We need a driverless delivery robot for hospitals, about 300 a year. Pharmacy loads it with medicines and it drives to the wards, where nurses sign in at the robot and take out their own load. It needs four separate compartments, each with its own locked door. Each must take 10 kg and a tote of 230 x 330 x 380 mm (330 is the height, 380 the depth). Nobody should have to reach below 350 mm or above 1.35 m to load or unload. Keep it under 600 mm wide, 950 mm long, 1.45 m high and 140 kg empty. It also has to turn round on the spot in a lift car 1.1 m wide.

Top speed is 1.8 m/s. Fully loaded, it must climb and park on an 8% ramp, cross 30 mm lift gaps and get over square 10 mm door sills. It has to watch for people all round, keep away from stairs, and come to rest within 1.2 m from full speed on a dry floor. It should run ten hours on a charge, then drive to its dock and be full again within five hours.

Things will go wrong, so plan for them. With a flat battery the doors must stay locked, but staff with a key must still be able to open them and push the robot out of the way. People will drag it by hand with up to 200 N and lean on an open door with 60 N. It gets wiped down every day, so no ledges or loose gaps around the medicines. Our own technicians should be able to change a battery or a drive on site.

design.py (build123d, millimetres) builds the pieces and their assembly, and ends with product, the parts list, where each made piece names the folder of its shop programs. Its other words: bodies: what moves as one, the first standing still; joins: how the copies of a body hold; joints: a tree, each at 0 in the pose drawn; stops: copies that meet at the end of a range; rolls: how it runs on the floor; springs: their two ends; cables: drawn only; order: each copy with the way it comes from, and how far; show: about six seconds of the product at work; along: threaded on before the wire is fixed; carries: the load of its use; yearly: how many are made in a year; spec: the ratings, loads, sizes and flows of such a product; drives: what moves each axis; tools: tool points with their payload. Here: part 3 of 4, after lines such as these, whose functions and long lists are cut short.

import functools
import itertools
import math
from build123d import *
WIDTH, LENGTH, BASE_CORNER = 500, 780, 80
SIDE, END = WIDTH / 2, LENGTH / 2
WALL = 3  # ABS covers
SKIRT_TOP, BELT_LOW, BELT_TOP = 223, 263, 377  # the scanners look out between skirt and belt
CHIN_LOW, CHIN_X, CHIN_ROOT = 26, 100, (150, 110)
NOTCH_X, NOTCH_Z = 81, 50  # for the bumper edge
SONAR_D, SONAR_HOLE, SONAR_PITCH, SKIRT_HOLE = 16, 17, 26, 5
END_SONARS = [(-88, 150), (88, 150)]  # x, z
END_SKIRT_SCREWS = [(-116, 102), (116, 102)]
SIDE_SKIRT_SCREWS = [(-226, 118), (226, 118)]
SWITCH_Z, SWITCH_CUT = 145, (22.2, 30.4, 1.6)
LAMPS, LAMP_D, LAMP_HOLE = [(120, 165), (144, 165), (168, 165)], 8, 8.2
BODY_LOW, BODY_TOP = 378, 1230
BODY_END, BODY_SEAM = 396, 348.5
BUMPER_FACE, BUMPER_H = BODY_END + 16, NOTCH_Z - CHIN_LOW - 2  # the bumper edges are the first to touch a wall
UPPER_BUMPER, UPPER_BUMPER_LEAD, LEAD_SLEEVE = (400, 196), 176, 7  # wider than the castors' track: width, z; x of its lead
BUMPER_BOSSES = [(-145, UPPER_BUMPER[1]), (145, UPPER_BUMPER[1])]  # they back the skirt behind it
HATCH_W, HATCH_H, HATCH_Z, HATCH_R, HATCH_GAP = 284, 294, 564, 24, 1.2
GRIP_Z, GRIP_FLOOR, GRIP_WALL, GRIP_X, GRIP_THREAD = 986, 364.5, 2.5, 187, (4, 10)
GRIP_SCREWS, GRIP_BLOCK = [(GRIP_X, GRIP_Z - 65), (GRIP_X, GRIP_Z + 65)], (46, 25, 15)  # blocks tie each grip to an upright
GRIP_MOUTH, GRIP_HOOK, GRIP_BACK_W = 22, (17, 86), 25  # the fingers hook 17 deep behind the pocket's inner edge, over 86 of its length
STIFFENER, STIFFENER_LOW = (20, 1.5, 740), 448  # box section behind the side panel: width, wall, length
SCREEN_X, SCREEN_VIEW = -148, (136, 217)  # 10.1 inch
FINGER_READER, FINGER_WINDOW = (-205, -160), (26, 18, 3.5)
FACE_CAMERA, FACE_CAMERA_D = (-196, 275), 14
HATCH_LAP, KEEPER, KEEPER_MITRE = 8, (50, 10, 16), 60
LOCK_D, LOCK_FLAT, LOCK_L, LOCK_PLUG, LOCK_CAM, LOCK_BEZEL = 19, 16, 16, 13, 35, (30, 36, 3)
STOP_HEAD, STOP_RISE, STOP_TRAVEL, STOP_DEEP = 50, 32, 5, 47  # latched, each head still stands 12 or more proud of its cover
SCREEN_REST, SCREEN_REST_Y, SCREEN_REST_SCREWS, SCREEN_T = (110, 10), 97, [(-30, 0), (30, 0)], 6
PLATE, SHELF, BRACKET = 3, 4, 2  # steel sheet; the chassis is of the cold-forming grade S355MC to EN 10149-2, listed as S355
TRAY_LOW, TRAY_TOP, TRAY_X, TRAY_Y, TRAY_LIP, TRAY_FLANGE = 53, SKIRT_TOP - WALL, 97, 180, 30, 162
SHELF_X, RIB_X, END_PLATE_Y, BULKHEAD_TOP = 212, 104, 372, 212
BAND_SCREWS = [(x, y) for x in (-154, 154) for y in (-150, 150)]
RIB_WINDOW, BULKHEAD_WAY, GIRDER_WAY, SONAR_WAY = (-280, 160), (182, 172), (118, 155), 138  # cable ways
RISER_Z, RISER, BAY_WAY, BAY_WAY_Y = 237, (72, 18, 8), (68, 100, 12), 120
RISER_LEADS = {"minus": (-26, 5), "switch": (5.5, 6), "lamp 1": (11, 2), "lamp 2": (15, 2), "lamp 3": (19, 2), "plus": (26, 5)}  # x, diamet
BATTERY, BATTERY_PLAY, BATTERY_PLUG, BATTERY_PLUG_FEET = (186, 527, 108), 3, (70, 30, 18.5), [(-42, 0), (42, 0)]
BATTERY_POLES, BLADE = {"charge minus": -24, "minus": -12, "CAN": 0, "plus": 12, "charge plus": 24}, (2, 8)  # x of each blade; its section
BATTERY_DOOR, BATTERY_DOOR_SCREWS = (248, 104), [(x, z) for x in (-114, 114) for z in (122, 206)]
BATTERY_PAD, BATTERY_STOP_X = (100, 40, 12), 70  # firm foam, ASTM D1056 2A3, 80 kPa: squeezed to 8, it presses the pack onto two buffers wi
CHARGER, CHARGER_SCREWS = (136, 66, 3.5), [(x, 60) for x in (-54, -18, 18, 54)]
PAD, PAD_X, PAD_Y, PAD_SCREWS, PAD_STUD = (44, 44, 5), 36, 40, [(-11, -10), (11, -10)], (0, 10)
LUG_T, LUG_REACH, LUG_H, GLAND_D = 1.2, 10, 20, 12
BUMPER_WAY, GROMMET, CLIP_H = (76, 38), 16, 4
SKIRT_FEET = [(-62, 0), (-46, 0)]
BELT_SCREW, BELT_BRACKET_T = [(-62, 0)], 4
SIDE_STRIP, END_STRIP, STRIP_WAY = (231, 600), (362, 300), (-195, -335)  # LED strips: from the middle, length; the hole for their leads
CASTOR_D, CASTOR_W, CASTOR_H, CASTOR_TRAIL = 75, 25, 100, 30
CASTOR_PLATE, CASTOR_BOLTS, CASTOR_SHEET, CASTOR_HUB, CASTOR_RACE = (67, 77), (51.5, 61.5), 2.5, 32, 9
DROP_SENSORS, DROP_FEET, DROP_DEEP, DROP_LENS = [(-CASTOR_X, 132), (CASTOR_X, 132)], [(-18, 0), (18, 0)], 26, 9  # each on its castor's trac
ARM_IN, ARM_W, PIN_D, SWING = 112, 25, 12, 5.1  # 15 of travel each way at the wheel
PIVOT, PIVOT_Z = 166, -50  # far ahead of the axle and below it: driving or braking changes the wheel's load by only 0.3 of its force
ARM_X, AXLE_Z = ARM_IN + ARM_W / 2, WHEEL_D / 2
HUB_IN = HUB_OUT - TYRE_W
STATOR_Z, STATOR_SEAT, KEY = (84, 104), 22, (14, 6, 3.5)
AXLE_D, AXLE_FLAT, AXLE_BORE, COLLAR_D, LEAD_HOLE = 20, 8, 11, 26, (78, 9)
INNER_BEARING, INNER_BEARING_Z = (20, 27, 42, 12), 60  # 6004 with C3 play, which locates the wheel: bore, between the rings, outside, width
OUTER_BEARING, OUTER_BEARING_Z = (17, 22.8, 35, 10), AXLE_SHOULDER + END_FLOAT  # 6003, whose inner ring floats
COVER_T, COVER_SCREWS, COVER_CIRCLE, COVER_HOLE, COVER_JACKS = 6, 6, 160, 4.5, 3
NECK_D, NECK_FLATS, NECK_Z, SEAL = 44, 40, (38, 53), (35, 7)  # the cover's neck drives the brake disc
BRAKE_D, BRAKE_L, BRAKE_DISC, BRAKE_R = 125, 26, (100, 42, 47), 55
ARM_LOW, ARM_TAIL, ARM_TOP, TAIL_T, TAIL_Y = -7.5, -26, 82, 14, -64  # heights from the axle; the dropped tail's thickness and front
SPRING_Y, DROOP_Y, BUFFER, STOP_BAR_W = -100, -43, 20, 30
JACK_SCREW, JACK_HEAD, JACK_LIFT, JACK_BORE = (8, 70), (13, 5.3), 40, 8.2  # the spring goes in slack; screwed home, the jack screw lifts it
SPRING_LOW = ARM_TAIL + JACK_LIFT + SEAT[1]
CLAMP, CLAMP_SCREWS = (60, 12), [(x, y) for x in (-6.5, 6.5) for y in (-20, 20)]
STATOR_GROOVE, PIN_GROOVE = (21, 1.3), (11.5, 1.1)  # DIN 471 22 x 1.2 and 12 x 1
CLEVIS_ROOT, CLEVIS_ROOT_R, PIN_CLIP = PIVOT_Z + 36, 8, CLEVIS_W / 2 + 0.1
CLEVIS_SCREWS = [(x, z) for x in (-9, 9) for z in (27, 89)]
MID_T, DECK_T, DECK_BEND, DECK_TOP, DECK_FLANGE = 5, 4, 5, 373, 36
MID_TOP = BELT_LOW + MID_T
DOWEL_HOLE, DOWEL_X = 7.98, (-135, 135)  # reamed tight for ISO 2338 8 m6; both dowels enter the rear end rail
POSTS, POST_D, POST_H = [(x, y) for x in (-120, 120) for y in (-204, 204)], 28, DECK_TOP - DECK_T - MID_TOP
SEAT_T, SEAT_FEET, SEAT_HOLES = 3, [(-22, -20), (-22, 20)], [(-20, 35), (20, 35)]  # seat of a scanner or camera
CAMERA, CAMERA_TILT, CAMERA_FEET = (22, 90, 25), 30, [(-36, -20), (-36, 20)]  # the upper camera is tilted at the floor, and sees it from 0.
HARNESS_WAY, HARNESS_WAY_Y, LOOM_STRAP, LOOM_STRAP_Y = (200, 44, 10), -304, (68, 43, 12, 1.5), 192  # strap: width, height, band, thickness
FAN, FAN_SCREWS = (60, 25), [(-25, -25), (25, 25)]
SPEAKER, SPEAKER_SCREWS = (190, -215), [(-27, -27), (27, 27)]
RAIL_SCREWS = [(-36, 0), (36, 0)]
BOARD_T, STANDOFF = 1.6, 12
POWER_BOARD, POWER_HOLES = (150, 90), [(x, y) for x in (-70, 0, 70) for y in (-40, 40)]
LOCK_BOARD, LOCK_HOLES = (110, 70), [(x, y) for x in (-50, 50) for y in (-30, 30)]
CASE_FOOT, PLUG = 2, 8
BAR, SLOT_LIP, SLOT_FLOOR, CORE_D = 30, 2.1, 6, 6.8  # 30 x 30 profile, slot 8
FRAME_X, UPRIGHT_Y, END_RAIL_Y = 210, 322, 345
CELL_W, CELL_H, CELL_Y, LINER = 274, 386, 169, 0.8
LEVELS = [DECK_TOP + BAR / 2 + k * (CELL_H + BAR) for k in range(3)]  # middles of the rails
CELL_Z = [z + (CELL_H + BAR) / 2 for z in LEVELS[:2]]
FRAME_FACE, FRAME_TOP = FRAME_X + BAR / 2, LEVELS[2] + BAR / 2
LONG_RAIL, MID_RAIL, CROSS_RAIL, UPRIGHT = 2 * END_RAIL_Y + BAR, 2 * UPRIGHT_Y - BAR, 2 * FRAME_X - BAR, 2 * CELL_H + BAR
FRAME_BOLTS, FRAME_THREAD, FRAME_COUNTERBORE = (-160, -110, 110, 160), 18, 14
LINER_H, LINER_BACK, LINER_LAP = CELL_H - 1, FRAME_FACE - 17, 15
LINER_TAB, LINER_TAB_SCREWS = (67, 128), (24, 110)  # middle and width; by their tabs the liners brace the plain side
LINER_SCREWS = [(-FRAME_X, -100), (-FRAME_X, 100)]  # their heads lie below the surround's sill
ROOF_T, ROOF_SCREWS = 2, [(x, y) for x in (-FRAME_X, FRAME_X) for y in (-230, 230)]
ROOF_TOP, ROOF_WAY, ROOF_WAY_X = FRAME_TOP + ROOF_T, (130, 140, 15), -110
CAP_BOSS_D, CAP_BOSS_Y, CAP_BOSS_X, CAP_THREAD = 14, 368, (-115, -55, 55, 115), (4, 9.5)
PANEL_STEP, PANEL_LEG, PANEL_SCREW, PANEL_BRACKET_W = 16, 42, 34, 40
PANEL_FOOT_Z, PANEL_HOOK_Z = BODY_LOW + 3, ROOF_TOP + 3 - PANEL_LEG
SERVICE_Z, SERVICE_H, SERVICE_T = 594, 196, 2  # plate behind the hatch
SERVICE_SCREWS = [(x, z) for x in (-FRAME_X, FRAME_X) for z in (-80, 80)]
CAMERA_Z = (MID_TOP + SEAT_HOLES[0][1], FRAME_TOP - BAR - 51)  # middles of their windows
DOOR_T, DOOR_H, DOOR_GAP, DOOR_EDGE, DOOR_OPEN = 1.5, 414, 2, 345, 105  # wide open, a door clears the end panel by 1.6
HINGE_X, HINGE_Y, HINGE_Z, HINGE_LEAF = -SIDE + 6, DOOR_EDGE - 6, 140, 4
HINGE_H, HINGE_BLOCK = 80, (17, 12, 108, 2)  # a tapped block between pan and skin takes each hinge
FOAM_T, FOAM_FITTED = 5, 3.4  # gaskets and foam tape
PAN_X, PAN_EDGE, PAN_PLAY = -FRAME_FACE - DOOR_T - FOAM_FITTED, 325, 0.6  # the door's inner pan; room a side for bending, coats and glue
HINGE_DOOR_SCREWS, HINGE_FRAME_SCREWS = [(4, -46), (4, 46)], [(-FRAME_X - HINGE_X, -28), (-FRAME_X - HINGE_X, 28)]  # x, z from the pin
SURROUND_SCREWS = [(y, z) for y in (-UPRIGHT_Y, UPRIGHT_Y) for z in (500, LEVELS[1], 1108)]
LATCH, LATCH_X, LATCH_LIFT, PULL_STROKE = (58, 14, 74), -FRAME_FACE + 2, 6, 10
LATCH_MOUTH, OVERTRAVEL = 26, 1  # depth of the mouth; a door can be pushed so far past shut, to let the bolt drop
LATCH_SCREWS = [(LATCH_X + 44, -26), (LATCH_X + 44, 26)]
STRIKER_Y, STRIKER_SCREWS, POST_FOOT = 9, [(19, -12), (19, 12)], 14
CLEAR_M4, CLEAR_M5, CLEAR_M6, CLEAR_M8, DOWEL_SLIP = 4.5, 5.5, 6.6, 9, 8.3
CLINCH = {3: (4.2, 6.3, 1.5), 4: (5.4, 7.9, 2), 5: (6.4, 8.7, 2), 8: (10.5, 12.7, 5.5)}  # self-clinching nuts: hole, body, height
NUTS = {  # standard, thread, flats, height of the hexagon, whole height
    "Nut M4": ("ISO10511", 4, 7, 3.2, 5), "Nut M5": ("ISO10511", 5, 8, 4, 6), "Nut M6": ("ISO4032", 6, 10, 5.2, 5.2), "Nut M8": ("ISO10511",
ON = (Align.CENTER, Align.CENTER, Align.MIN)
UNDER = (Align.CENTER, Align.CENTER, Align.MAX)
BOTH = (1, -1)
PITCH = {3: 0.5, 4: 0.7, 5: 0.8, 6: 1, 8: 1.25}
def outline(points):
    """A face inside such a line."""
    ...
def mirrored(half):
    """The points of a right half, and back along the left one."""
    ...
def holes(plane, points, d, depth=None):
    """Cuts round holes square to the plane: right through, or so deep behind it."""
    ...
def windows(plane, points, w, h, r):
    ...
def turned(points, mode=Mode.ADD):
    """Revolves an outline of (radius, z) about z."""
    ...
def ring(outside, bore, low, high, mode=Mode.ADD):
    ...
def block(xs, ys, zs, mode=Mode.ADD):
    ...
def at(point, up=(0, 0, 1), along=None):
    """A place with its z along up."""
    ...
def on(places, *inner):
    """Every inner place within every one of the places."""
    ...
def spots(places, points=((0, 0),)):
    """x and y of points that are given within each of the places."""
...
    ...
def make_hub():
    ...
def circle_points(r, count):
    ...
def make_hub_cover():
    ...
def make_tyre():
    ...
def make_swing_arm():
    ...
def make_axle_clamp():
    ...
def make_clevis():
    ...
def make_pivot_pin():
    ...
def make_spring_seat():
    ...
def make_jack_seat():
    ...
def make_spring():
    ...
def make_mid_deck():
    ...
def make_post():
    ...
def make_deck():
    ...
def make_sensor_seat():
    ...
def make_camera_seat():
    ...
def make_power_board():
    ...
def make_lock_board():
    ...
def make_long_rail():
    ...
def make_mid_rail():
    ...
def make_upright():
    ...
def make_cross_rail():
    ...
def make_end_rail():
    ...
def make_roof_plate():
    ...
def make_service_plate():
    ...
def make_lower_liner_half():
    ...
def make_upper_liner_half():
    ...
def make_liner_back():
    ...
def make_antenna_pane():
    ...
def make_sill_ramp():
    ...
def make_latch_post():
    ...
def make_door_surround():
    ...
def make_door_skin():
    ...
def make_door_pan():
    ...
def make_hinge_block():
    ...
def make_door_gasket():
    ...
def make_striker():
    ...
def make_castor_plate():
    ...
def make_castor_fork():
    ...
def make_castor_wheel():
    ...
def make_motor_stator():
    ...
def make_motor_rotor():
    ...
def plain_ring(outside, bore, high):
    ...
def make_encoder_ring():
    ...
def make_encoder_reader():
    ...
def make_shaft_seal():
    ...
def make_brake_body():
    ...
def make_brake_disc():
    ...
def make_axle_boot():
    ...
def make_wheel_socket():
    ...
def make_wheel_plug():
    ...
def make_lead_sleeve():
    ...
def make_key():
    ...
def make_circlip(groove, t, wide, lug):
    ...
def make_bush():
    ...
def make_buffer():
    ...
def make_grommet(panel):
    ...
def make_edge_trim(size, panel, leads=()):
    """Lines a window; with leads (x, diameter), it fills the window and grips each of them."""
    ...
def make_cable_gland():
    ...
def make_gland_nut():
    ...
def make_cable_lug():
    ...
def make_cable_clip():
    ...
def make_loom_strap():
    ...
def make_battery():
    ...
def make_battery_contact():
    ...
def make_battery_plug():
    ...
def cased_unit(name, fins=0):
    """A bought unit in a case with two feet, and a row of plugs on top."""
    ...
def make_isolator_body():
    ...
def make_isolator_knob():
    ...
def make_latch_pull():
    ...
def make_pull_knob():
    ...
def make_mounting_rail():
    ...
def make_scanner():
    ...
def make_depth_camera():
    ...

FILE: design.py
def make_sonar():
    with BuildPart() as sonar:
        Box(48, 24, 8, align=UNDER)
        with GridLocations(SONAR_PITCH, 0, 2, 1):
            Cylinder(SONAR_D / 2, WALL + 0.5, align=ON)
        holes(Plane.XY.offset(WALL + 0.5), [(side * SONAR_PITCH / 2, 0) for side in BOTH], SONAR_D - 3, 1)
    return sonar.part


def make_drop_sensor():
    with BuildPart() as sensor:
        Box(28, 18, DROP_DEEP, align=ON)
        Box(44, 10, 2, align=ON)
        holes(Plane.XY, DROP_FEET, 3.4)
        holes(Plane(at((0, 9, DROP_LENS), AHEAD)), [(-7, 0), (7, 0)], 9, 1)  # its lenses look down
    return sensor.part


def make_bumper_edge():
    with BuildPart() as edge:
        with BuildSketch(Plane.XZ):
            RectangleRounded(2 * NOTCH_X - 2, BUMPER_H, 4)
        extrude(amount=BUMPER_FACE - END_PLATE_Y - PLATE)
        fillet(edge.faces().sort_by(Axis.Y)[0].edges(), 3)
        with BuildSketch(Plane.XZ), Locations((BUMPER_WAY[0], 0)):  # the lead's moulded sleeve
            Circle(LEAD_SLEEVE / 2)
        extrude(amount=-PLUG)
    return edge.part


def make_upper_bumper():
    (width, z), deep = UPPER_BUMPER, BUMPER_FACE - END
    with BuildPart() as edge:  # drawn at the front; it follows the skirt into the corners
        with BuildSketch(Plane.XY.offset(z)):
            RectangleRounded(WIDTH + 2 * deep, LENGTH + 2 * deep, BASE_CORNER + deep)
        extrude(amount=BUMPER_H / 2, both=True)
        fillet(edge.edges().filter_by(Plane.XY), 8)
        windows(Plane.XY, [(0, 0)], WIDTH, LENGTH, BASE_CORNER)
        block((-width / 2, width / 2), (0, LENGTH), (0, BELT_LOW), Mode.INTERSECT)
        with BuildSketch(Plane.XZ.offset(-END)), Locations((UPPER_BUMPER_LEAD, z)):
            Circle(LEAD_SLEEVE / 2)
        extrude(amount=PLUG)
    return edge.part


def make_foam_tape():
    with BuildPart() as tape:
        Box(SCREEN_REST[0], 6, FOAM_T, align=ON)
    return tape.part


def make_led_strip(length):
    with BuildPart() as strip:
        Box(8, length, 3, align=UNDER)
    return strip.part


def make_status_lamp():
    with BuildPart() as lamp:
        r, barb = LAMP_D / 2, -WALL - 0.15
        turned([(0, -9), (r - 0.2, -9), (r + 0.5, barb), (r, barb), (r, 0), (r + 1, 0), (r + 1, 1.5, 1), (0, 1.5)])
    return lamp.part


def make_switch_housing(panel):
    end = SWITCH_CUT[1] / 2 - 0.2
    with BuildPart() as housing:
        for size, amount in (((32, 25, 1), 2.2), ((2 * end, SWITCH_CUT[0] - 0.3, 1.5), -17)):
            with BuildSketch():
                RectangleRounded(*size)
            extrude(amount=amount)
        with BuildSketch(Plane.XZ):  # snap wedges
            add(outline(mirrored([(end, -11), (end + 0.7, -panel - 0.05)])))
        extrude(amount=5, both=True)
        block((-14, 14), (-10, 10), (-6, 3), Mode.SUBTRACT)
        holes(Plane.XZ.offset(10.6), [(0, 1.1)], 1.3, 21.2)
        with Locations((0, 0, -17)), GridLocations(10, 11, 2, 2):
            Box(0.8, 6.3, 9, align=UNDER)
    return housing.part


def make_switch_rocker():
    with BuildPart() as rocker:
        with BuildSketch(Plane.XZ):
            add(outline([(-13, -2.7), (13.5, 1), (12.7, 6.2), (0, 2.6), (-13.5, 2.6)]))
        extrude(amount=9.9, both=True)
        with BuildSketch(Plane.XZ), Locations((0, 1.1)):
            Circle(0.6)
        extrude(amount=10.5, both=True)
    return rocker.part


def make_stop_body():
    with BuildPart() as body:
        turned([(0, -13), (11, -13), (11, 0), (14.75, 0), (14.75, 11, 1.2), (9.15, 11), (9.15, 10 - STOP_TRAVEL), (0, 10 - STOP_TRAVEL)])
    return body.part


def make_stop_head():
    with BuildPart() as head:
        turned([(0, 10), (9, 10), (9, 20), (STOP_HEAD / 2, 20, 1.5), (STOP_HEAD / 2, STOP_RISE - 2, 5), (8, STOP_RISE, 40), (0, STOP_RISE)])
    return head.part


def make_stop_nut():
    with BuildPart() as nut:
        ring(29, 22, -PLATE - 6, -PLATE)
        holes(Plane.XY, circle_points(14.5, 12), 3)
    return nut.part


def make_stop_contacts():
    with BuildPart() as contacts:
        block((-14.5, 14.5), (-14.5, 14.5), (-19, -13))
        for side in BOTH:
            block((-19, 19), (side * 0.15, side * 9.85), (-STOP_DEEP, -19))
    return contacts.part


def make_fan_frame():
    with BuildPart() as frame:
        with BuildSketch():
            RectangleRounded(FAN[0], FAN[0], 4)
            Circle(FAN[0] / 2 - 1.5, mode=Mode.SUBTRACT)
        extrude(amount=FAN[1])
        holes(Plane.XY, [(x, side * y) for x, y in FAN_SCREWS for side in BOTH], 4.3)
        turned([(0, 0), (15, 0), (15, 3), (4, 3), (4, 14), (6, 14), (6, 17), (0, 17)])
        with PolarLocations(21.5, 3):
            Box(15, 3, 3, align=ON)
    return frame.part


def make_fan_rotor():
    with BuildPart() as rotor:
        turned([(4.1, 3.2), (15.5, 3.2), (15.5, 23), (0, 23), (0, 17.1), (6.1, 17.1), (6.1, 13.9), (4.1, 13.9)])
        with Locations((0, 0, 14)), PolarLocations(20, 7):
            Box(13, 17, 1, rotation=(50, 0, 0))
    return rotor.part


def make_speaker():
    with BuildPart() as speaker:
        with BuildSketch():
            RectangleRounded(66, 66, 6)
        extrude(amount=CASE_FOOT)
        turned([(0, CASE_FOOT), (31, CASE_FOOT), (17, 17), (22, 17), (22, 29), (0, 29)])
        turned([(0, 0), (29, 0), (9, 12), (0, 9)], Mode.SUBTRACT)
        holes(Plane.XY, [(x, side * y) for x, y in SPEAKER_SCREWS for side in BOTH], 4.3)
    return speaker.part


def make_touchscreen():
    with BuildPart() as screen:
        Box(SCREEN_VIEW[0] + 12, SCREEN_VIEW[1] + 22, SCREEN_T, align=UNDER)
        block((-20, 60), (-75, 75), (-18, -SCREEN_T))
        with BuildSketch():
            RectangleRounded(*SCREEN_VIEW, 3)
        extrude(amount=2.4)
    return screen.part


def make_finger_reader():
    with BuildPart() as reader:
        Box(FINGER_WINDOW[0] + 10, FINGER_WINDOW[1] + 10, 7, align=UNDER)
        with BuildSketch():
            RectangleRounded(FINGER_WINDOW[0] - 1, FINGER_WINDOW[1] - 1, 3.5)
        extrude(amount=2.4)
    return reader.part


def make_face_camera():
    with BuildPart() as camera:
        Box(22, 22, 8, align=UNDER)
        Cylinder(FACE_CAMERA_D / 2 - 1, 2.4, align=ON)
    return camera.part


def flat_unit(w, l, h):
    with BuildPart() as unit:
        with BuildSketch():
            RectangleRounded(w, l, 5)
        extrude(amount=h)
    return unit.part


def make_lock_barrel():
    with BuildPart() as barrel:
        Cylinder(LOCK_D / 2, LOCK_L, align=UNDER)
        Box(LOCK_D, LOCK_FLAT, 2 * LOCK_L, mode=Mode.INTERSECT)
        with BuildSketch():  # a rectangular bezel with a sunk field
            RectangleRounded(*LOCK_BEZEL)
        extrude(amount=2.5)
        with BuildSketch(Plane.XY.offset(1)):
            RectangleRounded(LOCK_BEZEL[0] - 5, LOCK_BEZEL[1] - 5, 1.5)
            Circle(LOCK_D / 2, mode=Mode.SUBTRACT)
        extrude(amount=WALL, mode=Mode.SUBTRACT)
        holes(Plane.XY, [(0, 0)], LOCK_PLUG + 0.1)
    return barrel.part


def make_lock_plug():
    with BuildPart() as plug:
        turned([(0, 2.5), (LOCK_PLUG / 2, 2.5), (LOCK_PLUG / 2, -LOCK_L - 0.1), (4, -LOCK_L - 0.1), (4, -LOCK_L - 5), (0, -LOCK_L - 5)])
        block((-4, 4), (-1.1, 1.1), (2 - LOCK_L, 3), Mode.SUBTRACT)  # keyway
    return plug.part


def make_lock_cam():
    with BuildPart() as cam:
        with BuildSketch(Plane.XY.offset(-LOCK_L - 0.1)):
            add(outline([(-8, -8, 7), (LOCK_CAM, -8, 3), (LOCK_CAM, 8, 3), (-8, 8, 7)]))
            Circle(4, mode=Mode.SUBTRACT)
        extrude(amount=-2)
    return cam.part


def make_lock_nut():
    with BuildPart() as nut:
        with BuildSketch(Plane.XY.offset(-WALL)):
            RegularPolygon(11, 6, major_radius=False)
            Circle(LOCK_D / 2, mode=Mode.SUBTRACT)
        extrude(amount=-3)
    return nut.part


def make_hinge_frame_leaf():
    half = HINGE_LEAF / 2
    with BuildPart() as leaf:
        block((4.3, HINGE_FRAME_SCREWS[0][0] + 11), (-half, half), (-HINGE_H / 2, HINGE_H / 2))
        block((0, 5), (-half, half), (-HINGE_H / 4, HINGE_H / 4))
        Cylinder(4, HINGE_H / 2)
        Cylinder(2, HINGE_H)  # pin
        holes(Plane.XZ, HINGE_FRAME_SCREWS, 4.5)
    return leaf.part


def make_hinge_door_leaf():
    seat = PAN_EDGE - HINGE_Y
    with BuildPart() as leaf:
        block((-3, 10), (seat, seat + 3), (-HINGE_H / 2 - 12, HINGE_H / 2 + 12))
        with BuildSketch(Plane.XY.offset(HINGE_H / 4 + 0.1), Plane.XY.offset(-HINGE_H / 2)):
            Circle(4)
            add(outline([(-3, seat), (4, seat), (4, 0), (-3, 0)]))
            add(outline([(0, HINGE_LEAF / 2), (5.8, HINGE_LEAF / 2), (5.8, 2.9), (0, 3.9)]), rotation=DOOR_OPEN)  # meets the frame leaf when open
        extrude(amount=HINGE_H / 4 - 0.1)
        holes(Plane.XY, [(0, 0)], 4.1)
        holes(Plane.XZ, HINGE_DOOR_SCREWS, CLEAR_M4)
    return leaf.part


def make_latch_case():
    x, y = LATCH_X, BRACKET / 2
    with BuildPart() as case:
        block((x, x + LATCH[0]), (y, y + LATCH[1]), (-LATCH[2] / 2, LATCH[2] / 2))
        block((x, x + LATCH_MOUTH), (y + 3, y + 11.5), (-9.5, 9.5), Mode.SUBTRACT)  # mouth
        block((x + 4.9, x + 11.1), (y + 1.9, y + 12.6), (3.5, 24 + LATCH_LIFT), Mode.SUBTRACT)  # the bolt's guide
        holes(Plane.XZ, LATCH_SCREWS, 4.5)
    return case.part


def make_latch_bolt():
    with BuildPart() as bolt:
        block((LATCH_X + 5, LATCH_X + 11), (BRACKET / 2 + 2, BRACKET / 2 + 12.5), (3.5, 24))
    return bolt.part


# ---- Standard parts
def make_screw(standard, d, length):
    r, tip = d / 2, min(0.12 * d, 0.6)
    cap, button = {3: 2.75, 4: 3.5, 5: 4.25, 6: 5, 8: 6.5}[d], {3: 2.85, 4: 3.8, 5: 4.75, 6: 5.25, 8: 7}[d]
    head, top, key = {"ISO4762": ([(r, 0), (cap, 0), (cap, 0.9 * d), (cap - 0.09 * d, d)], d, {3: 2.5, 4: 3, 5: 4, 6: 5, 8: 6}),
                      "ISO7380": ([(r, 0), (button, 0), (button, 0.08 * d), (0.85 * button, 0.28 * d), (0.42 * d, 0.55 * d)], 0.55 * d, {3: 2, 4: 2.5, 5: 3, 8: 5}),
                      "ISO10642": ([(r, -0.62 * d), (1.12 * d, 0)], 0, {5: 3})}[standard]
    with BuildPart() as screw:
        turned([(0, -length), (r - tip, -length), (r, tip - length), *head, (0, top)])
        with BuildSketch(Plane.XY.offset(top)):
            RegularPolygon(key[d] / 2, 6, major_radius=False)
        extrude(amount=-0.4 * d, mode=Mode.SUBTRACT)
    return screw.part


def make_jack_screw():
    (d, length), (flats, high) = JACK_SCREW, JACK_HEAD
    with BuildPart() as screw:
        turned([(0, -length), (d / 2 - 0.6, -length), (d / 2, 0.6 - length), (d / 2, 0), (0, 0)])
        with BuildSketch():
            RegularPolygon(flats / 2, 6, major_radius=False)
        extrude(amount=high)
    return screw.part


def make_nut(name):
    _, d, flats, high, collar = NUTS[name]
    with BuildPart() as nut:
        with BuildSketch():
            RegularPolygon(flats / 2, 6, major_radius=False)
        extrude(amount=high)
        Cylinder(0.46 * flats, collar, align=ON)
        Hole(d / 2)
    return nut.part


def make_clinch_nut(d):
    hole, body, high = CLINCH[d]
    with BuildPart() as nut:
        turned([(d / 2, -0.9), (hole / 2, -0.9), (hole / 2, 0), (body / 2, 0), (body / 2, high), (d / 2, high)])
    return nut.part


def make_slot_nut():
    with BuildPart() as nut:  # the slot runs along x
        turned([(2, -4.2), (6.2, -4.2), (8, -2.4), (8, 0), (3.85, 0), (3.85, 1.6), (2, 1.6)])
        Box(7.8, 20, 20, mode=Mode.INTERSECT)
        ring(7.6, 6, SLOT_FLOOR + SLOT_LIP - BAR / 2, -4.2)  # its spring stands on the slot's floor, and keeps it where it is put
    return nut.part


def make_dowel():
    with BuildPart() as dowel:
        Cylinder(4, 28, align=ON)
        chamfer(dowel.edges().filter_by(GeomType.CIRCLE), 0.8)
    return dowel.part


# ---- Fastenings
# Every screw and stud without a nylon-insert nut has a locking patch to DIN 267-28; they are listed as plain
def heads(points, z, way=UP):
    """Places on a face square to z; heads_y and heads_x likewise, for points (x, z) and (y, z)."""
    return [at((x, y, z), way) for x, y in points]


def heads_y(points, y, way):
    return [at((x, y, z), way, UP) for x, z in points]


def heads_x(points, x, way, along=UP):
    return [at((x, y, z), way, along) for y, z in points]


def feet_of(names, z=CASE_FOOT, way=UP):
    return [place for name in names for place in on(UNITS[name], *heads(case_feet(name), z, way))]


LONG_RAILS = [at((side * FRAME_X, 0, z), (0, -side * way, 0), (side, 0, 0)) for z, way in ((LEVELS[0], 1), (LEVELS[2], -1)) for side in BOTH]
MID_RAILS = on(ENDS, at((FRAME_X, 0, LEVELS[1]), AHEAD))
UPRIGHTS = [at((x * FRAME_X, y * UPRIGHT_Y, LEVELS[1]), UP, (0, y, 0)) for y in BOTH for x in BOTH]
CROSS_RAILS = [at((0, side * y, z), RIGHT) for y, z in zip((CELL_Y, CELL_Y, END_RAIL_Y), LEVELS) for side in BOTH]
END_RAILS = on(ENDS, at((0, -END_RAIL_Y, LEVELS[0]), RIGHT, UP))
PANEL_BRACKETS = on(PANEL_SPOTS, Pos(0, 0, PANEL_FOOT_Z), at((0, 0, PANEL_HOOK_Z), DOWN))
GROMMETS = [*heads(mirrored(GIRDER_WAYS), TRAY_TOP), *heads_y([*LAMPS, *END_SONARS, (-UPPER_BUMPER_LEAD, UPPER_BUMPER[1])], -END_PLATE_Y - PLATE, BEHIND),
            *heads_y([*SONAR_WAYS, (UPPER_BUMPER_LEAD, UPPER_BUMPER[1])], END_PLATE_Y + PLATE, AHEAD)]
DECK_GROMMETS = heads(spots(ENDS, [STRIP_WAY]), BELT_LOW, DOWN)
BULKHEAD_GROMMETS = on(ENDS, *heads_y(mirrored([BULKHEAD_WAY]), -TRAY_Y, AHEAD))
CAP_BOSSES = on(ENDS, *[Pos(x, -CAP_BOSS_Y, ROOF_TOP) for x in CAP_BOSS_X])


def bar_ends(bars, length):
    return on(bars, *[at((0, 0, side * (length / 2 + BAR / 2 + SLOT_FLOOR)), (0, 0, side)) for side in BOTH])

SLOT_SCREWS = {  # job: screw, what it clamps, places with x along the slot
    "hinges": ("Button screw M4x12", HINGE_LEAF, on(HINGES, *heads_y(HINGE_FRAME_SCREWS, HINGE_LEAF / 2, AHEAD))),
    "surround": ("Button screw M4x8", DOOR_T, heads_x(SURROUND_SCREWS, -FRAME_FACE - DOOR_T, LEFT)),
    "service plate": ("Button screw M4x8", SERVICE_T, on([SERVICE], *[at((x, y, 0), UP, AHEAD) for x, y in SERVICE_SCREWS])),
    "roof": ("Button screw M4x8", ROOF_T, [at((x, y, ROOF_TOP), UP, AHEAD) for x, y in ROOF_SCREWS]),
    "latch posts": ("Button screw M4x8", BRACKET, on(LATCH_POSTS, *[at((-FRAME_X, POST_FOOT, way * (BRACKET - CELL_H / 2)), (0, 0, way), AHEAD) for way in BOTH])),
    "liners": ("Button screw M4x8", LINER, heads_x([(side * CELL_Y + way * u, z - way * (CELL_H + BAR) / 2) for z in CELL_Z for side in BOTH for way in BOTH
                                                    for u in LINER_TAB_SCREWS], FRAME_FACE + LINER, RIGHT, AHEAD)),
    "liner floors": ("Button screw M4x8", LINER, on(CELLS, *[at((x, y, LINER - LINER_H / 2), UP, AHEAD) for x, y in LINER_SCREWS])),
    "grip blocks": ("Button screw M4x30", GRIP_BLOCK[1], on(GRIP_BLOCKS, *heads_y([(FRAME_X - GRIP_X, 0)], 0, BEHIND))),
    "upper camera": ("Button screw M4x10", SEAT_T, on([CAMERA_SEAT_AT], *[at((x, y, SEAT_T), UP, AHEAD) for x, y in CAMERA_FEET])),
}
FASTENINGS = {  # job: piece, places
    "castors": ("Cap screw M8x20", on(CASTORS, *heads(CASTOR_HOLES, SHELF))),
    "castor nuts": ("Nut M8", on(CASTORS, *heads(CASTOR_HOLES, -CASTOR_SHEET, DOWN))),
    "hub covers": ("Button screw M4x16", on(AXLES, *heads(circle_points(COVER_CIRCLE / 2, COVER_SCREWS), HUB_IN - COVER_T, DOWN))),
    "brakes": ("Cap screw M5x35", on(AXLES, *heads(circle_points(BRAKE_R, 4)[1:], 0, DOWN))),
    "axle clamps": ("Cap screw M5x25", on(ARMS, *heads(CLAMP_SCREWS, -AXLE_FLAT - CLAMP[1], DOWN))),
    "jacks": ("Hex screw M8x70", on(ARMS, at((0, SPRING_Y, ARM_TAIL - TAIL_T), DOWN))),
    "upper seats": ("Button screw M5x16", heads(spots(ARMS, [(0, SPRING_Y)]), TRAY_TOP)),
    "clevises": ("Cap screw M6x16", on(ARMS, *heads_y(CLEVIS_SCREWS, TRAY_Y + SHELF, AHEAD))),
    "battery plug": ("Button screw M4x8", on([BATTERY_PLUG_AT], *heads(BATTERY_PLUG_FEET, CASE_FOOT))),
    "battery stops": ("Nut M6", on(BATTERY_STOPS, at((0, 0, -SHELF), DOWN))),
    "battery door": ("Button screw M5x16", heads_y(BATTERY_DOOR_SCREWS, END_PLATE_Y + 2 * PLATE, AHEAD)),  # they start before the foam touches
    "battery door nuts": ("Clinch nut M5", heads_y(BATTERY_DOOR_SCREWS, END_PLATE_Y, BEHIND)),
    "drop sensors": ("Button screw M3x6", on(DROPS, *heads(DROP_FEET, 2))),
    "charger": ("Button screw M5x16", heads_y(CHARGER_SCREWS, -END_PLATE_Y - PLATE, BEHIND)),
    "charger nuts": ("Nut M5", heads_y(CHARGER_SCREWS, CHARGER[2] - END_PLATE_Y, AHEAD)),
    "pads": ("Countersunk screw M5x16", on(PADS, *heads(PAD_SCREWS, 0, DOWN))),
    "pad nuts": ("Nut M5", on(PADS, *heads(PAD_SCREWS, PAD[2] + CHARGER[2]))),
    "pad studs": ("Countersunk screw M5x20", on(PADS, *heads([PAD_STUD], 0, DOWN))),
    "lugs": ("Nut M5", on(LUGS, Pos(0, 0, LUG_T))),  # pad, sleeve and lug are clamped metal on metal, with no plastic between head and nut
    "skirt brackets": ("Button screw M4x8", on(SKIRT_BRACKETS, *heads(SKIRT_FEET, PLATE))),
    "skirt nuts": ("Clinch nut M4", on(ENDS, *heads_x(SIDE_SKIRT_SCREWS, SIDE - WALL - PLATE, LEFT))),
    "side skirts": ("Button screw M4x10", on(ENDS, *heads_x(SIDE_SKIRT_SCREWS, SIDE, RIGHT))),
    "end skirts": ("Button screw M4x20", on(ENDS, *heads_y(END_SKIRT_SCREWS, -END, BEHIND))),
    "end skirt nuts": ("Clinch nut M4", on(ENDS, *heads_y(END_SKIRT_SCREWS, -END_PLATE_Y, AHEAD))),
    "light band": ("Button screw M4x10", heads(BAND_SCREWS, SKIRT_TOP)),
    "band nuts": ("Clinch nut M4", heads(BAND_SCREWS[::-1], TRAY_TOP - PLATE, DOWN)),
    "post feet": ("Cap screw M8x25", heads(POSTS, BELT_LOW - SHELF, DOWN)),
    "deck": ("Cap screw M8x20", heads(POSTS, DECK_TOP)),
    "units": ("Button screw M4x8", [*feet_of(ON_MID_DECK), *on([SPEAKER_AT], *heads(SPEAKER_SCREWS, CASE_FOOT)), *on(SEATS, *heads(SEAT_FEET, SEAT_T))]),
    "rail": ("Button screw M4x6", on([RAIL_AT], *heads(RAIL_SCREWS, 1))),
    "fans": ("Button screw M4x30", on(FANS, *heads(FAN_SCREWS, FAN[1]))),
    "sensors": ("Button screw M4x10", on([*SEATS, CAMERAS[1]], *heads_x(SEAT_HOLES, -SEAT_T, LEFT))),
    "power standoffs": ("Standoff", on([POWER_AT], *heads(POWER_HOLES, -STANDOFF))),
    "lock standoffs": ("Standoff", on([LOCK_BOARD_AT], *heads(LOCK_HOLES, -STANDOFF))),
    "power board": ("Button screw M3x6", on([POWER_AT], *heads(POWER_HOLES, BOARD_T))),
    "lock board": ("Button screw M3x6", on([LOCK_BOARD_AT], *heads(LOCK_HOLES, BOARD_T))),
    "belt nuts": ("Clinch nut M4", on(BELT_BRACKETS, *heads(BELT_SCREW, BELT_BRACKET_T))),
    "belts": ("Button screw M4x12", on(BELT_BRACKETS, *heads(BELT_SCREW, -MID_T, DOWN))),
    "deck nuts": ("Clinch nut M8", on(ENDS, *heads([(x, END_RAIL_Y) for x in FRAME_BOLTS], DECK_TOP - DECK_T, DOWN))),
    "dowels": ("Dowel", [Pos(x, -END_RAIL_Y, DECK_TOP - DECK_T) for x in DOWEL_X]),
    "panel nuts": ("Clinch nut M4", on(PANEL_BRACKETS[::2], at((-PANEL_STEP - DECK_T, 0, -PANEL_SCREW), LEFT))),
    "panels": ("Button screw M4x10", on(PANEL_BRACKETS[::2], at((BRACKET - PANEL_STEP, 0, -PANEL_SCREW), RIGHT))),
    "grips": ("Button screw M4x10", on(GRIP_BLOCKS, at((0, -GRIP_WALL, 0), BEHIND))),
    "cabinet": ("Cap screw M8x35", on(ENDS, *heads([(x, END_RAIL_Y) for x in FRAME_BOLTS], LEVELS[0] + SLOT_FLOOR))),
    "bottom frame": ("Cap screw M8x35", bar_ends([*CROSS_RAILS[:2], *END_RAILS], CROSS_RAIL)),
    "middle frame": ("Cap screw M8x35", bar_ends(CROSS_RAILS[2:4], CROSS_RAIL)),
    "top frame": ("Cap screw M8x35", bar_ends(CROSS_RAILS[4:], CROSS_RAIL)),
    "mid rails": ("Cap screw M8x35", bar_ends(MID_RAILS, MID_RAIL)),
    "uprights": ("Cap screw M8x35", bar_ends(UPRIGHTS, UPRIGHT)),
    "latches": ("Button screw M4x40", on(LATCH_POSTS, *heads_y(LATCH_SCREWS, BRACKET / 2 + LATCH[1], AHEAD))),
    "latch nuts": ("Nut M4", on(LATCH_POSTS, *heads_y(LATCH_SCREWS, -BRACKET / 2 - LATCH[1], BEHIND))),
    "door nuts": ("Clinch nut M3", on(DOORS, *heads_x(STRIKER_SCREWS, PAN_X - DOOR_T, LEFT))),
    "strikers": ("Button screw M3x6", on(DOORS, *heads_x(STRIKER_SCREWS, PAN_X + BRACKET, RIGHT))),
    "door leaves": ("Button screw M4x12", on(HINGES, *heads_y(HINGE_DOOR_SCREWS, PAN_EDGE - HINGE_Y + 3, AHEAD))),
    "service units": ("Button screw M4x8", feet_of(SERVICE_UNITS)),
    "service nuts": ("Clinch nut M4", feet_of(SERVICE_UNITS, -SERVICE_T, DOWN)),
    "modem": ("Button screw M4x8", feet_of(["Modem"])),
    "roof nuts": ("Clinch nut M4", feet_of(["Modem"], -ROOF_T, DOWN)),
    "screen rests": ("Button screw M4x10", on(SCREEN_RESTS, *heads(SCREEN_REST_SCREWS, -ROOF_T, DOWN))),
    "cap": ("Button screw M4x10", on(CAP_BOSSES, at((0, 0, -ROOF_T), DOWN))),
    **{job: (screw, places) for job, (screw, _, places) in SLOT_SCREWS.items()},
    **{f"{job} slot nuts": ("Slot nut", on(places, Pos(0, 0, -grip - SLOT_LIP))) for job, (_, grip, places) in SLOT_SCREWS.items()},
}
SCREWS = {f"{kind} screw M{d}x{length}": (standard, d, length) for kind, standard, sizes in (
    ("Cap", "ISO4762", [(5, 25), (5, 35), (6, 16), (8, 20), (8, 25), (8, 35)]),
    ("Button", "ISO7380", [(3, 6), (4, 6), (4, 8), (4, 10), (4, 12), (4, 16), (4, 20), (4, 30), (4, 40), (5, 16)]),
    ("Countersunk", "ISO10642", [(5, 16), (5, 20)]), ("Hex", "ISO4017", [JACK_SCREW])) for d, length in sizes}


def copies(shape, places):
    return [place * shape for place in places]


def fasteners(piece, shape=None):
    shape = shape or (make_nut(piece) if piece in NUTS else make_screw(*SCREWS[piece]))
    return copies(shape, [place for name, places in FASTENINGS.values() if name == piece for place in places])


def fastening(job, share=0, of=1):
    """Name and place of each fastener of a job, or of one of its equal shares."""
    piece, places = FASTENINGS[job]
    before = sum(len(p) for name, p in list(FASTENINGS.values())[:list(FASTENINGS).index(job)] if name == piece)
    count = len(places) // of
    return [(f"{piece}-{before + k + 1}", places[k]) for k in range(share * count, (share + 1) * count)]


def named(job, share=0, of=1):
    return [name for name, _ in fastening(job, share, of)]


if __name__ == "__main__":
    assembly = Compound(children=[
        Location() * make_tray(),  # Tray-1
        Location() * make_right_girder(),  # Right girder-1
        Location() * make_left_girder(),  # Left girder-1
        Location() * make_rear_shelf(),  # Rear shelf-1
        ENDS[1] * make_front_shelf(),  # Front shelf-1
        *copies(make_rib(), on(ENDS, *[Pos(side * RIB_X, 0, 0) for side in BOTH])),  # Rib
        Location() * make_rear_plate(),  # Rear plate-1
        ENDS[1] * make_front_plate(),  # Front plate-1
        *copies(make_neck_end(), ENDS),  # Neck end
        *copies(make_neck_plate(), ENDS),  # Neck plate
        Pos(0, DROOP_Y, TRAY_LOW) * make_stop_bar(),  # Stop bar-1
        *copies(make_grommet(PLATE), GROMMETS),  # Grommet
        *copies(make_grommet(SHELF), BULKHEAD_GROMMETS),  # Bulkhead grommet
        at((0, -TRAY_Y, RISER_Z), AHEAD) * make_edge_trim(RISER, SHELF, RISER_LEADS.values()),  # Cable entry-1
        *copies(make_cable_gland(), GLANDS),  # Cable gland
        *copies(make_gland_nut(), GLANDS),  # Gland nut
        *copies(make_cable_clip(), CLIPS),  # Cable clip
        *copies(make_castor_plate(), CASTORS),  # Castor plate
        *copies(make_castor_fork(), FORKS),  # Castor fork
        *copies(make_castor_wheel(), on(FORKS, at((-CASTOR_TRAIL, 0, CASTOR_D / 2 - CASTOR_H), AHEAD))),  # Castor wheel
        *copies(make_clevis(), ARMS),  # Clevis
        *copies(make_pivot_pin(), PINS),  # Pivot pin
        *copies(make_circlip(PIN_GROOVE[0], 1, 1.8, 3.3), on(PINS, Pos(0, 0, -PIN_CLIP - 1.05))),  # Pin circlip
        *copies(make_swing_arm(), ARMS),  # Swing arm
        *copies(make_bush(), on(ARMS, *[at((side * ARM_W / 2, PIVOT, PIVOT_Z), (side, 0, 0)) for side in BOTH])),  # Bush
        *copies(make_buffer(), [*on(ARMS, Pos(0, 0, ARM_TOP), at((0, DROOP_Y, ARM_LOW), DOWN)), *BATTERY_STOPS]),  # Buffer
        *copies(make_spring_seat(), on(ARMS, at((0, SPRING_Y, TRAY_TOP - PLATE - AXLE_Z), DOWN))),  # Spring seat
        *copies(make_jack_seat(), on(ARMS, Pos(0, SPRING_Y, ARM_TAIL + JACK_LIFT))),  # Jack seat
        *copies(make_spring(), on(ARMS, Pos(0, SPRING_Y, SPRING_LOW))),  # Spring
        *copies(make_axle_clamp(), on(ARMS, Pos(0, 0, -AXLE_FLAT))),  # Axle clamp
        *copies(make_axle(), AXLES),  # Axle
        *copies(make_lead_sleeve(), on(AXLES, at((-COLLAR_D / 2, 0, LEAD_HOLE[0]), LEFT))),  # Lead grommet
        *copies(make_key(), on(AXLES, at((STATOR_SEAT / 2 - KEY[2], 0, sum(STATOR_Z) / 2), RIGHT, UP))),  # Key
        *copies(make_motor_stator(), AXLES),  # Motor stator
        *copies(make_circlip(STATOR_GROOVE[0], 1.2, 2.8, 4.2), on(AXLES, Pos(0, 0, STATOR_Z[1] + 0.05))),  # Stator circlip
        *copies(make_motor_rotor(), AXLES),  # Motor rotor
        *copies(make_hub(), AXLES),  # Hub
        *copies(make_hub_cover(), AXLES),  # Hub cover
        *copies(make_tyre(), AXLES),  # Tyre
        *copies(plain_ring(INNER_BEARING[1], INNER_BEARING[0], INNER_BEARING[3]), on(AXLES, Pos(0, 0, INNER_BEARING_Z))),  # Cover bearing inner ring
        *copies(plain_ring(INNER_BEARING[2], INNER_BEARING[1], INNER_BEARING[3]), on(AXLES, Pos(0, 0, INNER_BEARING_Z))),  # Cover bearing outer ring
        *copies(plain_ring(OUTER_BEARING[1], OUTER_BEARING[0], OUTER_BEARING[3]), on(AXLES, Pos(0, 0, OUTER_BEARING_Z))),  # Hub bearing inner ring
        *copies(plain_ring(OUTER_BEARING[2], OUTER_BEARING[1], OUTER_BEARING[3]), on(AXLES, Pos(0, 0, OUTER_BEARING_Z))),  # Hub bearing outer ring
        *copies(make_shaft_seal(), on(AXLES, Pos(0, 0, NECK_Z[0] + 0.5))),  # Shaft seal
        *copies(make_encoder_ring(), on(AXLES, Pos(0, 0, INNER_BEARING_Z + INNER_BEARING[3]))),  # Encoder ring
        *copies(make_encoder_reader(), AXLES),  # Encoder reader
        *copies(make_brake_body(), AXLES),  # Brake body
        *copies(make_brake_disc(), AXLES),  # Brake disc
        *copies(make_axle_boot(), AXLE_BOOTS),  # Axle boot
        *copies(make_wheel_socket(), SOCKET_PLACES["Motor"]),  # Motor socket
        *copies(make_wheel_plug(), SOCKET_PLACES["Motor"]),  # Motor plug
        *copies(make_wheel_socket(), SOCKET_PLACES["Sensor"]),  # Sensor socket
        *copies(make_wheel_plug(), SOCKET_PLACES["Sensor"]),  # Sensor plug
        BATTERY_AT * make_battery(),  # Battery-1
        BATTERY_PLUG_AT * make_battery_plug(),  # Battery plug-1
        *copies(make_battery_contact(), on([BATTERY_PLUG_AT], *[Pos(x, 0) for x in BATTERY_POLES.values()])),  # Battery contact
        ENDS[1] * make_battery_door(),  # Battery door-1
        at((0, END_PLATE_Y + PLATE, BATTERY_AT.position.Z - BATTERY_PAD[1] / 2), BEHIND) * make_battery_pad(),  # Battery pad-1
        CHARGER_AT * make_charging_block(),  # Charging block-1
        *copies(make_charging_pad(), PADS),  # Charging pad
        *copies(make_pad_sleeve(), SLEEVES),  # Pad sleeve
        *copies(make_cable_lug(), LUGS),  # Cable lug
        *copies(make_drop_sensor(), DROPS),  # Drop sensor
        *copies(make_bumper_edge(), on(ENDS, Pos(0, -END_PLATE_Y - PLATE, (CHIN_LOW + NOTCH_Z) / 2))),  # Bumper edge
        *copies(make_upper_bumper(), ENDS[::-1]),  # Upper bumper edge
        *copies(make_stop_well(), WELLS),  # Stop well
        *copies(make_stop_body(), STOPS),  # Stop button body
        *copies(make_stop_head(), STOPS),  # Stop button head
        *copies(make_stop_nut(), STOPS),  # Stop button nut
        *copies(make_stop_contacts(), STOPS),  # Stop button contacts
        *copies(make_skirt_bracket(), SKIRT_BRACKETS),  # Skirt bracket
        Location() * make_light_band(),  # Light band-1
        *copies(make_led_strip(SIDE_STRIP[1]), on(ENDS, Pos(SIDE_STRIP[0], 0, BELT_LOW))),  # Side LED strip
        *copies(make_led_strip(END_STRIP[1]), on(ENDS, at((0, -END_STRIP[0], BELT_LOW), UP, AHEAD))),  # End LED strip
        Location() * make_mid_deck(),  # Mid deck-1
        *copies(make_edge_trim(BAY_WAY, MID_T), on(ENDS, Pos(0, BAY_WAY_Y, MID_TOP))),  # Bay edge trim
        *copies(make_grommet(MID_T), DECK_GROMMETS),  # Deck grommet
        *copies(make_post(), heads(POSTS, MID_TOP)),  # Post
        *copies(make_sensor_seat(), SEATS),  # Sensor seat
        CAMERA_SEAT_AT * make_camera_seat(),  # Camera seat-1
        *copies(make_scanner(), SCANNERS),  # Laser scanner
        *copies(make_depth_camera(), CAMERAS),  # Depth camera
        *copies(cased_unit("Computer", fins=16), UNITS["Computer"]),  # Computer
        *copies(cased_unit("Servo driver", fins=12), UNITS["Servo driver"]),  # Servo driver
        *copies(cased_unit("Contactor"), UNITS["Contactor"]),  # Contactor
        *copies(cased_unit("Main fuse"), UNITS["Main fuse"]),  # Main fuse
        *copies(cased_unit("Branch fuse"), UNITS["Branch fuse"]),  # Branch fuse
        *copies(cased_unit("Charge fuse"), UNITS["Charge fuse"]),  # Charge fuse
        *copies(cased_unit("Converter 12 V", fins=7), UNITS["Converter 12 V"]),  # Converter 12 V
        *copies(cased_unit("Converter 5 V", fins=6), UNITS["Converter 5 V"]),  # Converter 5 V
        *copies(cased_unit("Ethernet switch"), UNITS["Ethernet switch"]),  # Ethernet switch
        *copies(cased_unit("Inertial sensor"), UNITS["Inertial sensor"]),  # Inertial sensor
        *copies(cased_unit("Sensor hub"), UNITS["Sensor hub"]),  # Sensor hub
        *copies(cased_unit("Safety controller"), UNITS["Safety controller"]),  # Safety controller
        *copies(cased_unit("Brake supply"), UNITS["Brake supply"]),  # Brake supply
        RAIL_AT * make_mounting_rail(),  # Mounting rail-1
        POWER_AT * make_power_board(),  # Power board-1
        *copies(make_fan_frame(), FAN_PLACES),  # Fan frame
        *copies(make_fan_rotor(), FAN_PLACES),  # Fan rotor
        SPEAKER_AT * make_speaker(),  # Speaker-1
        Location() * make_deck(),  # Deck-1
        Pos(0, HARNESS_WAY_Y, DECK_TOP) * make_edge_trim(HARNESS_WAY, DECK_T),  # Deck edge trim-1
        *copies(make_loom_strap(), on(ENDS, Pos(0, LOOM_STRAP_Y, DECK_TOP))),  # Loom strap
        *copies(make_long_rail(), LONG_RAILS),  # Long rail
        *copies(make_mid_rail(), MID_RAILS),  # Mid rail
        *copies(make_upright(), UPRIGHTS),  # Upright
        *copies(make_cross_rail(), CROSS_RAILS),  # Cross rail
        *copies(make_end_rail(), END_RAILS),  # End rail
        *copies(make_lower_liner_half(), CELLS),  # Lower liner half
        *copies(make_upper_liner_half(), on(CELLS, Rot(180, 0, 0))),  # Upper liner half
        *copies(make_liner_back(), CELLS),  # Liner back
        *copies(flat_unit(130, 130, 10), on(CELLS, at((LINER_BACK + LINER, 0, 0), RIGHT))),  # Tag antenna
        *copies(make_antenna_pane(), CELLS),  # Antenna pane
        *copies(make_sill_ramp(), on(CELLS, Pos(0, 0, LINER - LINER_H / 2))),  # Sill ramp
        *copies(make_latch_post(), LATCH_POSTS),  # Latch post
        *copies(make_latch_case(), DOORS),  # Latch case
        *copies(make_latch_bolt(), DOORS),  # Latch bolt
        Location() * make_door_surround(),  # Door surround-1
        *copies(make_door_skin(), DOORS),  # Door skin
        *copies(make_door_pan(), DOORS),  # Door pan
        *copies(make_hinge_block(), on(HINGES, Pos(HINGE_DOOR_SCREWS[0][0], PAN_EDGE - HINGE_Y - DOOR_T - HINGE_BLOCK[1] / 2, 0))),  # Hinge block
        *copies(make_door_gasket(), DOORS),  # Door gasket
        *copies(make_striker(), DOORS),  # Striker
        *copies(make_hinge_frame_leaf(), HINGES),  # Hinge frame leaf
        *copies(make_hinge_door_leaf(), HINGES),  # Hinge door leaf
        SERVICE * make_service_plate(),  # Service plate-1
        LOCK_BOARD_AT * make_lock_board(),  # Lock board-1
        *copies(cased_unit("Tag reader"), UNITS["Tag reader"]),  # Tag reader
        *copies(make_isolator_body(), UNITS["Isolator"]),  # Isolator
        *copies(make_isolator_knob(), UNITS["Isolator"]),  # Isolator knob
        *copies(make_latch_pull(), UNITS["Latch pull"]),  # Latch pull
        *copies(make_pull_knob(), UNITS["Latch pull"]),  # Latch pull knob
        RELEASE_AT * make_switch_housing(SERVICE_T),  # Brake release switch-1
        RELEASE_AT * make_switch_rocker(),  # Brake release rocker-1
        Location() * make_roof_plate(),  # Roof plate-1
        Pos(ROOF_WAY_X, 0, ROOF_TOP) * make_edge_trim(ROOF_WAY, ROOF_T),  # Roof edge trim-1
        *copies(cased_unit("Modem"), UNITS["Modem"]),  # Modem
        *copies(flat_unit(22, 110, 14), AERIALS),  # Aerial
        *copies(make_screen_rest(), SCREEN_RESTS),  # Screen rest
        *copies(make_foam_tape(), SCREEN_TAPES),  # Foam tape
        Location() * make_cap_rim(),  # Cap rim-1
        *copies(make_cap_boss(), CAP_BOSSES),  # Cap boss
        Location() * make_top_cover(),  # Top cover-1
        SCREEN_AT * make_touchscreen(),  # Touchscreen-1
        FINGER_AT * make_finger_reader(),  # Finger reader-1
        FACE_AT * make_face_camera(),  # Face camera-1
        Location() * make_side_panel(),  # Side panel-1
        Location() * make_rear_panel(),  # Rear panel-1
        ENDS[1] * make_front_panel(),  # Front panel-1
        *copies(make_panel_bracket(), PANEL_BRACKETS),  # Panel bracket
        *copies(make_panel_stiffener(), [Pos(SIDE - WALL - STIFFENER[0] / 2, k * UPRIGHT_Y, STIFFENER_LOW) for k in (-1, 0, 1)]),  # Panel stiffener
        *copies(make_corner_filler(), on(ENDS, *[Location((0, 0, BODY_LOW + WALL / 2), (0, turn, 0)) for turn in (0, 180)])),  # Corner filler
        *copies(make_grip(), GRIPS),  # Grip
        *copies(make_grip_back(), on(GRIPS, Pos(GRIP_X - GRIP_MOUTH / 2 - GRIP_HOOK[0] - GRIP_WALL, GRIP_WALL - GRIP_FLOOR, GRIP_Z))),  # Grip back
        *copies(make_grip_block(), GRIP_BLOCKS),  # Grip block
        Location() * make_hatch(),  # Hatch-1
        Location() * make_hatch_frame(),  # Hatch frame-1
        *copies(make_hatch_tab(), [Pos(side * HATCH_W / 4, WALL - BODY_END, HATCH_Z + HATCH_H / 2 - HATCH_LAP) for side in BOTH]),  # Hatch tab
        Pos(0, 2 * WALL + KEEPER[1] / 2 - BODY_END, HATCH_Z - HATCH_H / 2 + HATCH_LAP - KEEPER[2] / 2) * make_lock_keeper(),  # Lock keeper-1
        LOCK_AT * make_lock_barrel(),  # Lock barrel-1

        LOCK_AT * make_lock_plug(),  # Lock plug-1
        LOCK_AT * make_lock_cam(),  # Lock cam-1
        LOCK_AT * make_lock_nut(),  # Lock nut-1
        *copies(make_camera_pane(), [at((0, y - WALL, z), BEHIND) for y, z in zip((END, BODY_END), CAMERA_Z)]),  # Camera pane
        Location() * make_rear_belt(),  # Rear belt-1
        ENDS[1] * make_front_belt(),  # Front belt-1
        *copies(make_side_belt(), ENDS),  # Side belt
        *copies(make_belt_bracket(), BELT_BRACKETS),  # Belt bracket
        Location() * make_rear_skirt(),  # Rear skirt-1
        ENDS[1] * make_front_skirt(),  # Front skirt-1
        *copies(make_side_skirt(), ENDS),  # Side skirt
        *copies(make_skirt_inset(), ENDS),  # Skirt inset
        *copies(make_skirt_boss(), on(ENDS, *heads_y([*END_SKIRT_SCREWS, *BUMPER_BOSSES], WALL - END, AHEAD))),  # Skirt boss
        *copies(make_sonar(), SONARS),  # Ultrasonic sensor
        *copies(make_status_lamp(), LAMP_PLACES),  # Status lamp
        SWITCH_AT * make_switch_housing(WALL),  # Main switch-1
        SWITCH_AT * make_switch_rocker(),  # Main switch rocker-1
        *fasteners("Cap screw M5x25"),  # Cap screw M5x25
        *fasteners("Cap screw M5x35"),  # Cap screw M5x35
        *fasteners("Cap screw M6x16"),  # Cap screw M6x16
        *fasteners("Cap screw M8x20"),  # Cap screw M8x20
        *fasteners("Cap screw M8x25"),  # Cap screw M8x25
        *fasteners("Cap screw M8x35"),  # Cap screw M8x35
        *fasteners("Button screw M3x6"),  # Button screw M3x6
        *fasteners("Button screw M4x6"),  # Button screw M4x6
        *fasteners("Button screw M4x8"),  # Button screw M4x8
        *fasteners("Button screw M4x10"),  # Button screw M4x10
        *fasteners("Button screw M4x12"),  # Button screw M4x12
        *fasteners("Button screw M4x16"),  # Button screw M4x16
        *fasteners("Button screw M4x20"),  # Button screw M4x20
        *fasteners("Button screw M4x30"),  # Button screw M4x30
        *fasteners("Button screw M4x40"),  # Button screw M4x40
        *fasteners("Button screw M5x16"),  # Button screw M5x16
        *fasteners("Countersunk screw M5x16"),  # Countersunk screw M5x16
        *fasteners("Countersunk screw M5x20"),  # Countersunk screw M5x20
        *fasteners("Hex screw M8x70", make_jack_screw()),  # Hex screw M8x70
        *fasteners("Nut M4"),  # Nut M4
        *fasteners("Nut M5"),  # Nut M5
        *fasteners("Nut M6"),  # Nut M6
        *fasteners("Nut M8"),  # Nut M8
        *fasteners("Clinch nut M3", make_clinch_nut(3)),  # Clinch nut M3
        *fasteners("Clinch nut M4", make_clinch_nut(4)),  # Clinch nut M4
        *fasteners("Clinch nut M5", make_clinch_nut(5)),  # Clinch nut M5
        *fasteners("Clinch nut M8", make_clinch_nut(8)),  # Clinch nut M8
        *fasteners("Slot nut", make_slot_nut()),  # Slot nut
        *fasteners("Standoff", plain_ring(CLINCH[3][0], 3, STANDOFF)),  # Standoff
        *fasteners("Dowel", make_dowel()),  # Dowel
    ])


# ---- Product
def point(place, *local):
    return [round(v, 3) for v in (place * Pos(*local or (0, 0, 0))).position]


def way(place, local=UP):
    return [round(a - b, 4) + 0 for a, b in zip((place * Pos(*local)).position, place.position)]


def many(piece, *numbers):
    """Names of copies: the first so many, or from one number to another."""
    return [f"{piece}-{n}" for n in range(numbers[0] if len(numbers) > 1 else 1, numbers[-1] + 1)]


def put(names, side=None, travel=80, **more):
    step = {"put": [names] if isinstance(names, str) else names, **more}
    return {**step, "from": list(side), "travel": travel} if side else step


def group(name, *steps):
    return {"group": name, "steps": list(steps)}


def drive(job, share=0, of=1, side=UP, far=0, then=None):
    """Steps that put in a job's fasteners, each along its own axis; then: the way on out from there."""
    by_way, piece = {}, FASTENINGS[job][0]
    for name, place in fastening(job, share, of):
        by_way.setdefault(tuple(way(place, side)), []).append(name)
    travel = far or (SCREWS[piece][2] + 7 if piece in SCREWS else 30 if side == DOWN else 16 if piece in NUTS else 8)
    return [put(names, path=[[v * travel for v in direction], list(then)]) if then else put(names, direction, travel) for direction, names in by_way.items()]


def slot_nuts(job):
    """Hammer nuts drop into the slot, and turn a quarter."""
    return [put(name, way(place), 20, turn={"at": point(place), "axis": way(place), "angle": 90}) for name, place in fastening(f"{job} slot nuts")]


def made(material, finish, *names):
    return {name: {"folder": name.lower().replace(" ", "_"), "material": material, "finish": finish} for name in names}


def bought(what, material, *parts):
    """parts: name, finish, grams and, where it has them, threads."""
    return {name: {"bought": what, "material": material, "finish": finish, "grams": grams, **({"threads": list(threads)} if threads else {})} for name, finish, grams, *threads in parts}


def thread(d, start, end, male=False, pitch=None):
    return {"male": male, "d": d, "pitch": pitch or PITCH[d], "from": list(start), "to": list(end)}


WHITE, NAVY, BLACK = "#eef0f3 plastic", "#14244e plastic", "black plastic"
CASTOR = "hospital swivel castor with double ball race, polyurethane wheel 75 x 25, 100 high, 75 kg"
DRAWER_PLUG = "floating blind-mate drawer connector, 4 x 75 A and a signal pair"
PIECES = {
    **made("structural steel S355", "black paint", "Tray", "Right girder", "Left girder", "Rear shelf", "Front shelf", "Rib", "Rear plate", "Front plate",
           "Neck plate", "Neck end", "Stop bar"),
    **made("mild steel S235", "zinc steel", "Battery door", "Skirt bracket", "Panel bracket", "Latch post", "Axle clamp"),
    **made("steel C45", "blackened steel", "Axle"),
    **made("alloy steel 42CrMo4", "blackened steel", "Pivot pin"),
    **made("spring steel", "blackened steel", "Spring"),
    **made("aluminium 6061-T6", "aluminium", "Clevis", "Swing arm", "Hub", "Hub cover", "Post", "Grip block", "Hinge block"),
    **made("aluminium 6063-T6", "aluminium", "Long rail", "Mid rail", "Upright", "Cross rail", "End rail", "Panel stiffener"),
    **made("aluminium 5052-H32", "aluminium", "Mid deck", "Deck", "Sensor seat", "Camera seat", "Roof plate", "Service plate", "Belt bracket"),
    **made("aluminium 5052-H32", "#eef0f3 paint", "Door surround", "Door skin", "Door pan"),
    **made("stainless steel 304", "stainless steel", "Lower liner half", "Upper liner half", "Liner back", "Striker"),
    **made("ABS", WHITE, "Rear panel", "Front panel", "Side panel", "Hatch", "Hatch frame", "Lock keeper", "Rear belt", "Front belt", "Side belt",
           "Rear skirt", "Front skirt", "Side skirt", "Skirt boss", "Cap boss", "Corner filler", "Screen rest",
           "Sill ramp", "Antenna pane"),
    **made("ABS", "#d9dadc plastic", "Top cover", "Stop well"),
    **made("ABS", NAVY, "Cap rim", "Grip"),
    **made("ABS", "#1d1f26 plastic", "Skirt inset", "Grip back"),
    **made("acrylic", "#ffd9cc plastic", "Light band"),
    **made("acrylic", "clear", "Camera pane"),
    **made("PA6-GF30", BLACK, "Charging block"),
    **made("PA12", BLACK, "Hatch tab"),
    **made("acetal (POM)", "white plastic", "Spring seat", "Jack seat"),
    **made("copper", "nickel", "Charging pad"),
    **made("brass C360", "tin", "Pad sleeve"),
    **made("rubber NR", "#55565a rubber", "Tyre"),
    **made("foam", "grey rubber", "Door gasket", "Battery pad"),
    **made("FR4", "green", "Power board", "Lock board"),
    **bought(CASTOR, "zinc steel", ("Castor plate", "zinc steel", 153), ("Castor fork", "zinc steel", 194)),
    **bought(CASTOR, "rubber", ("Castor wheel", "grey", 87)),
    **bought("frameless outer-rotor torque motor 150 x 27, 24 V 200 W, 8 N m, 20 N m peak, Hall sensors", "electrical steel", ("Motor stator", "copper", 1950), ("Motor rotor", "blackened steel", 660)),
    **bought("spring-applied brake 20 N m, 24 V 22 W, hollow, 125 x 26", "mild steel S235",
             ("Brake body", "zinc steel", 1600, *[thread(5, (x, y, ARM_W), (x, y, ARM_W + 13)) for x, y in circle_points(BRAKE_R, 4)]), ("Brake disc", "blackened steel", 180)),
    **bought("magnetic encoder ring and reader 66, axial, 4096 steps, 5 V", "mild steel S235", ("Encoder ring", "blackened steel", 20), ("Encoder reader", BLACK, 8)),
    **bought("rotary shaft seal 20 x 35 x 7, type AS, nbr", "rubber", ("Shaft seal", "black rubber", 10)),
    **bought("slit rubber elbow boot for an 11 bore", "rubber", ("Axle boot", "black rubber", 4)),
    **bought("push-pull motor connector for a 16 hole, snap-in, 3 x 30 A and 2 brake contacts, keyed", "pa6", ("Motor socket", BLACK, 9), ("Motor plug", "orange plastic", 15)),
    **bought("push-pull signal connector for a 16 hole, snap-in, 12 contacts, screened, keyed", "pa6", ("Sensor socket", BLACK, 7), ("Sensor plug", "green plastic", 12)),
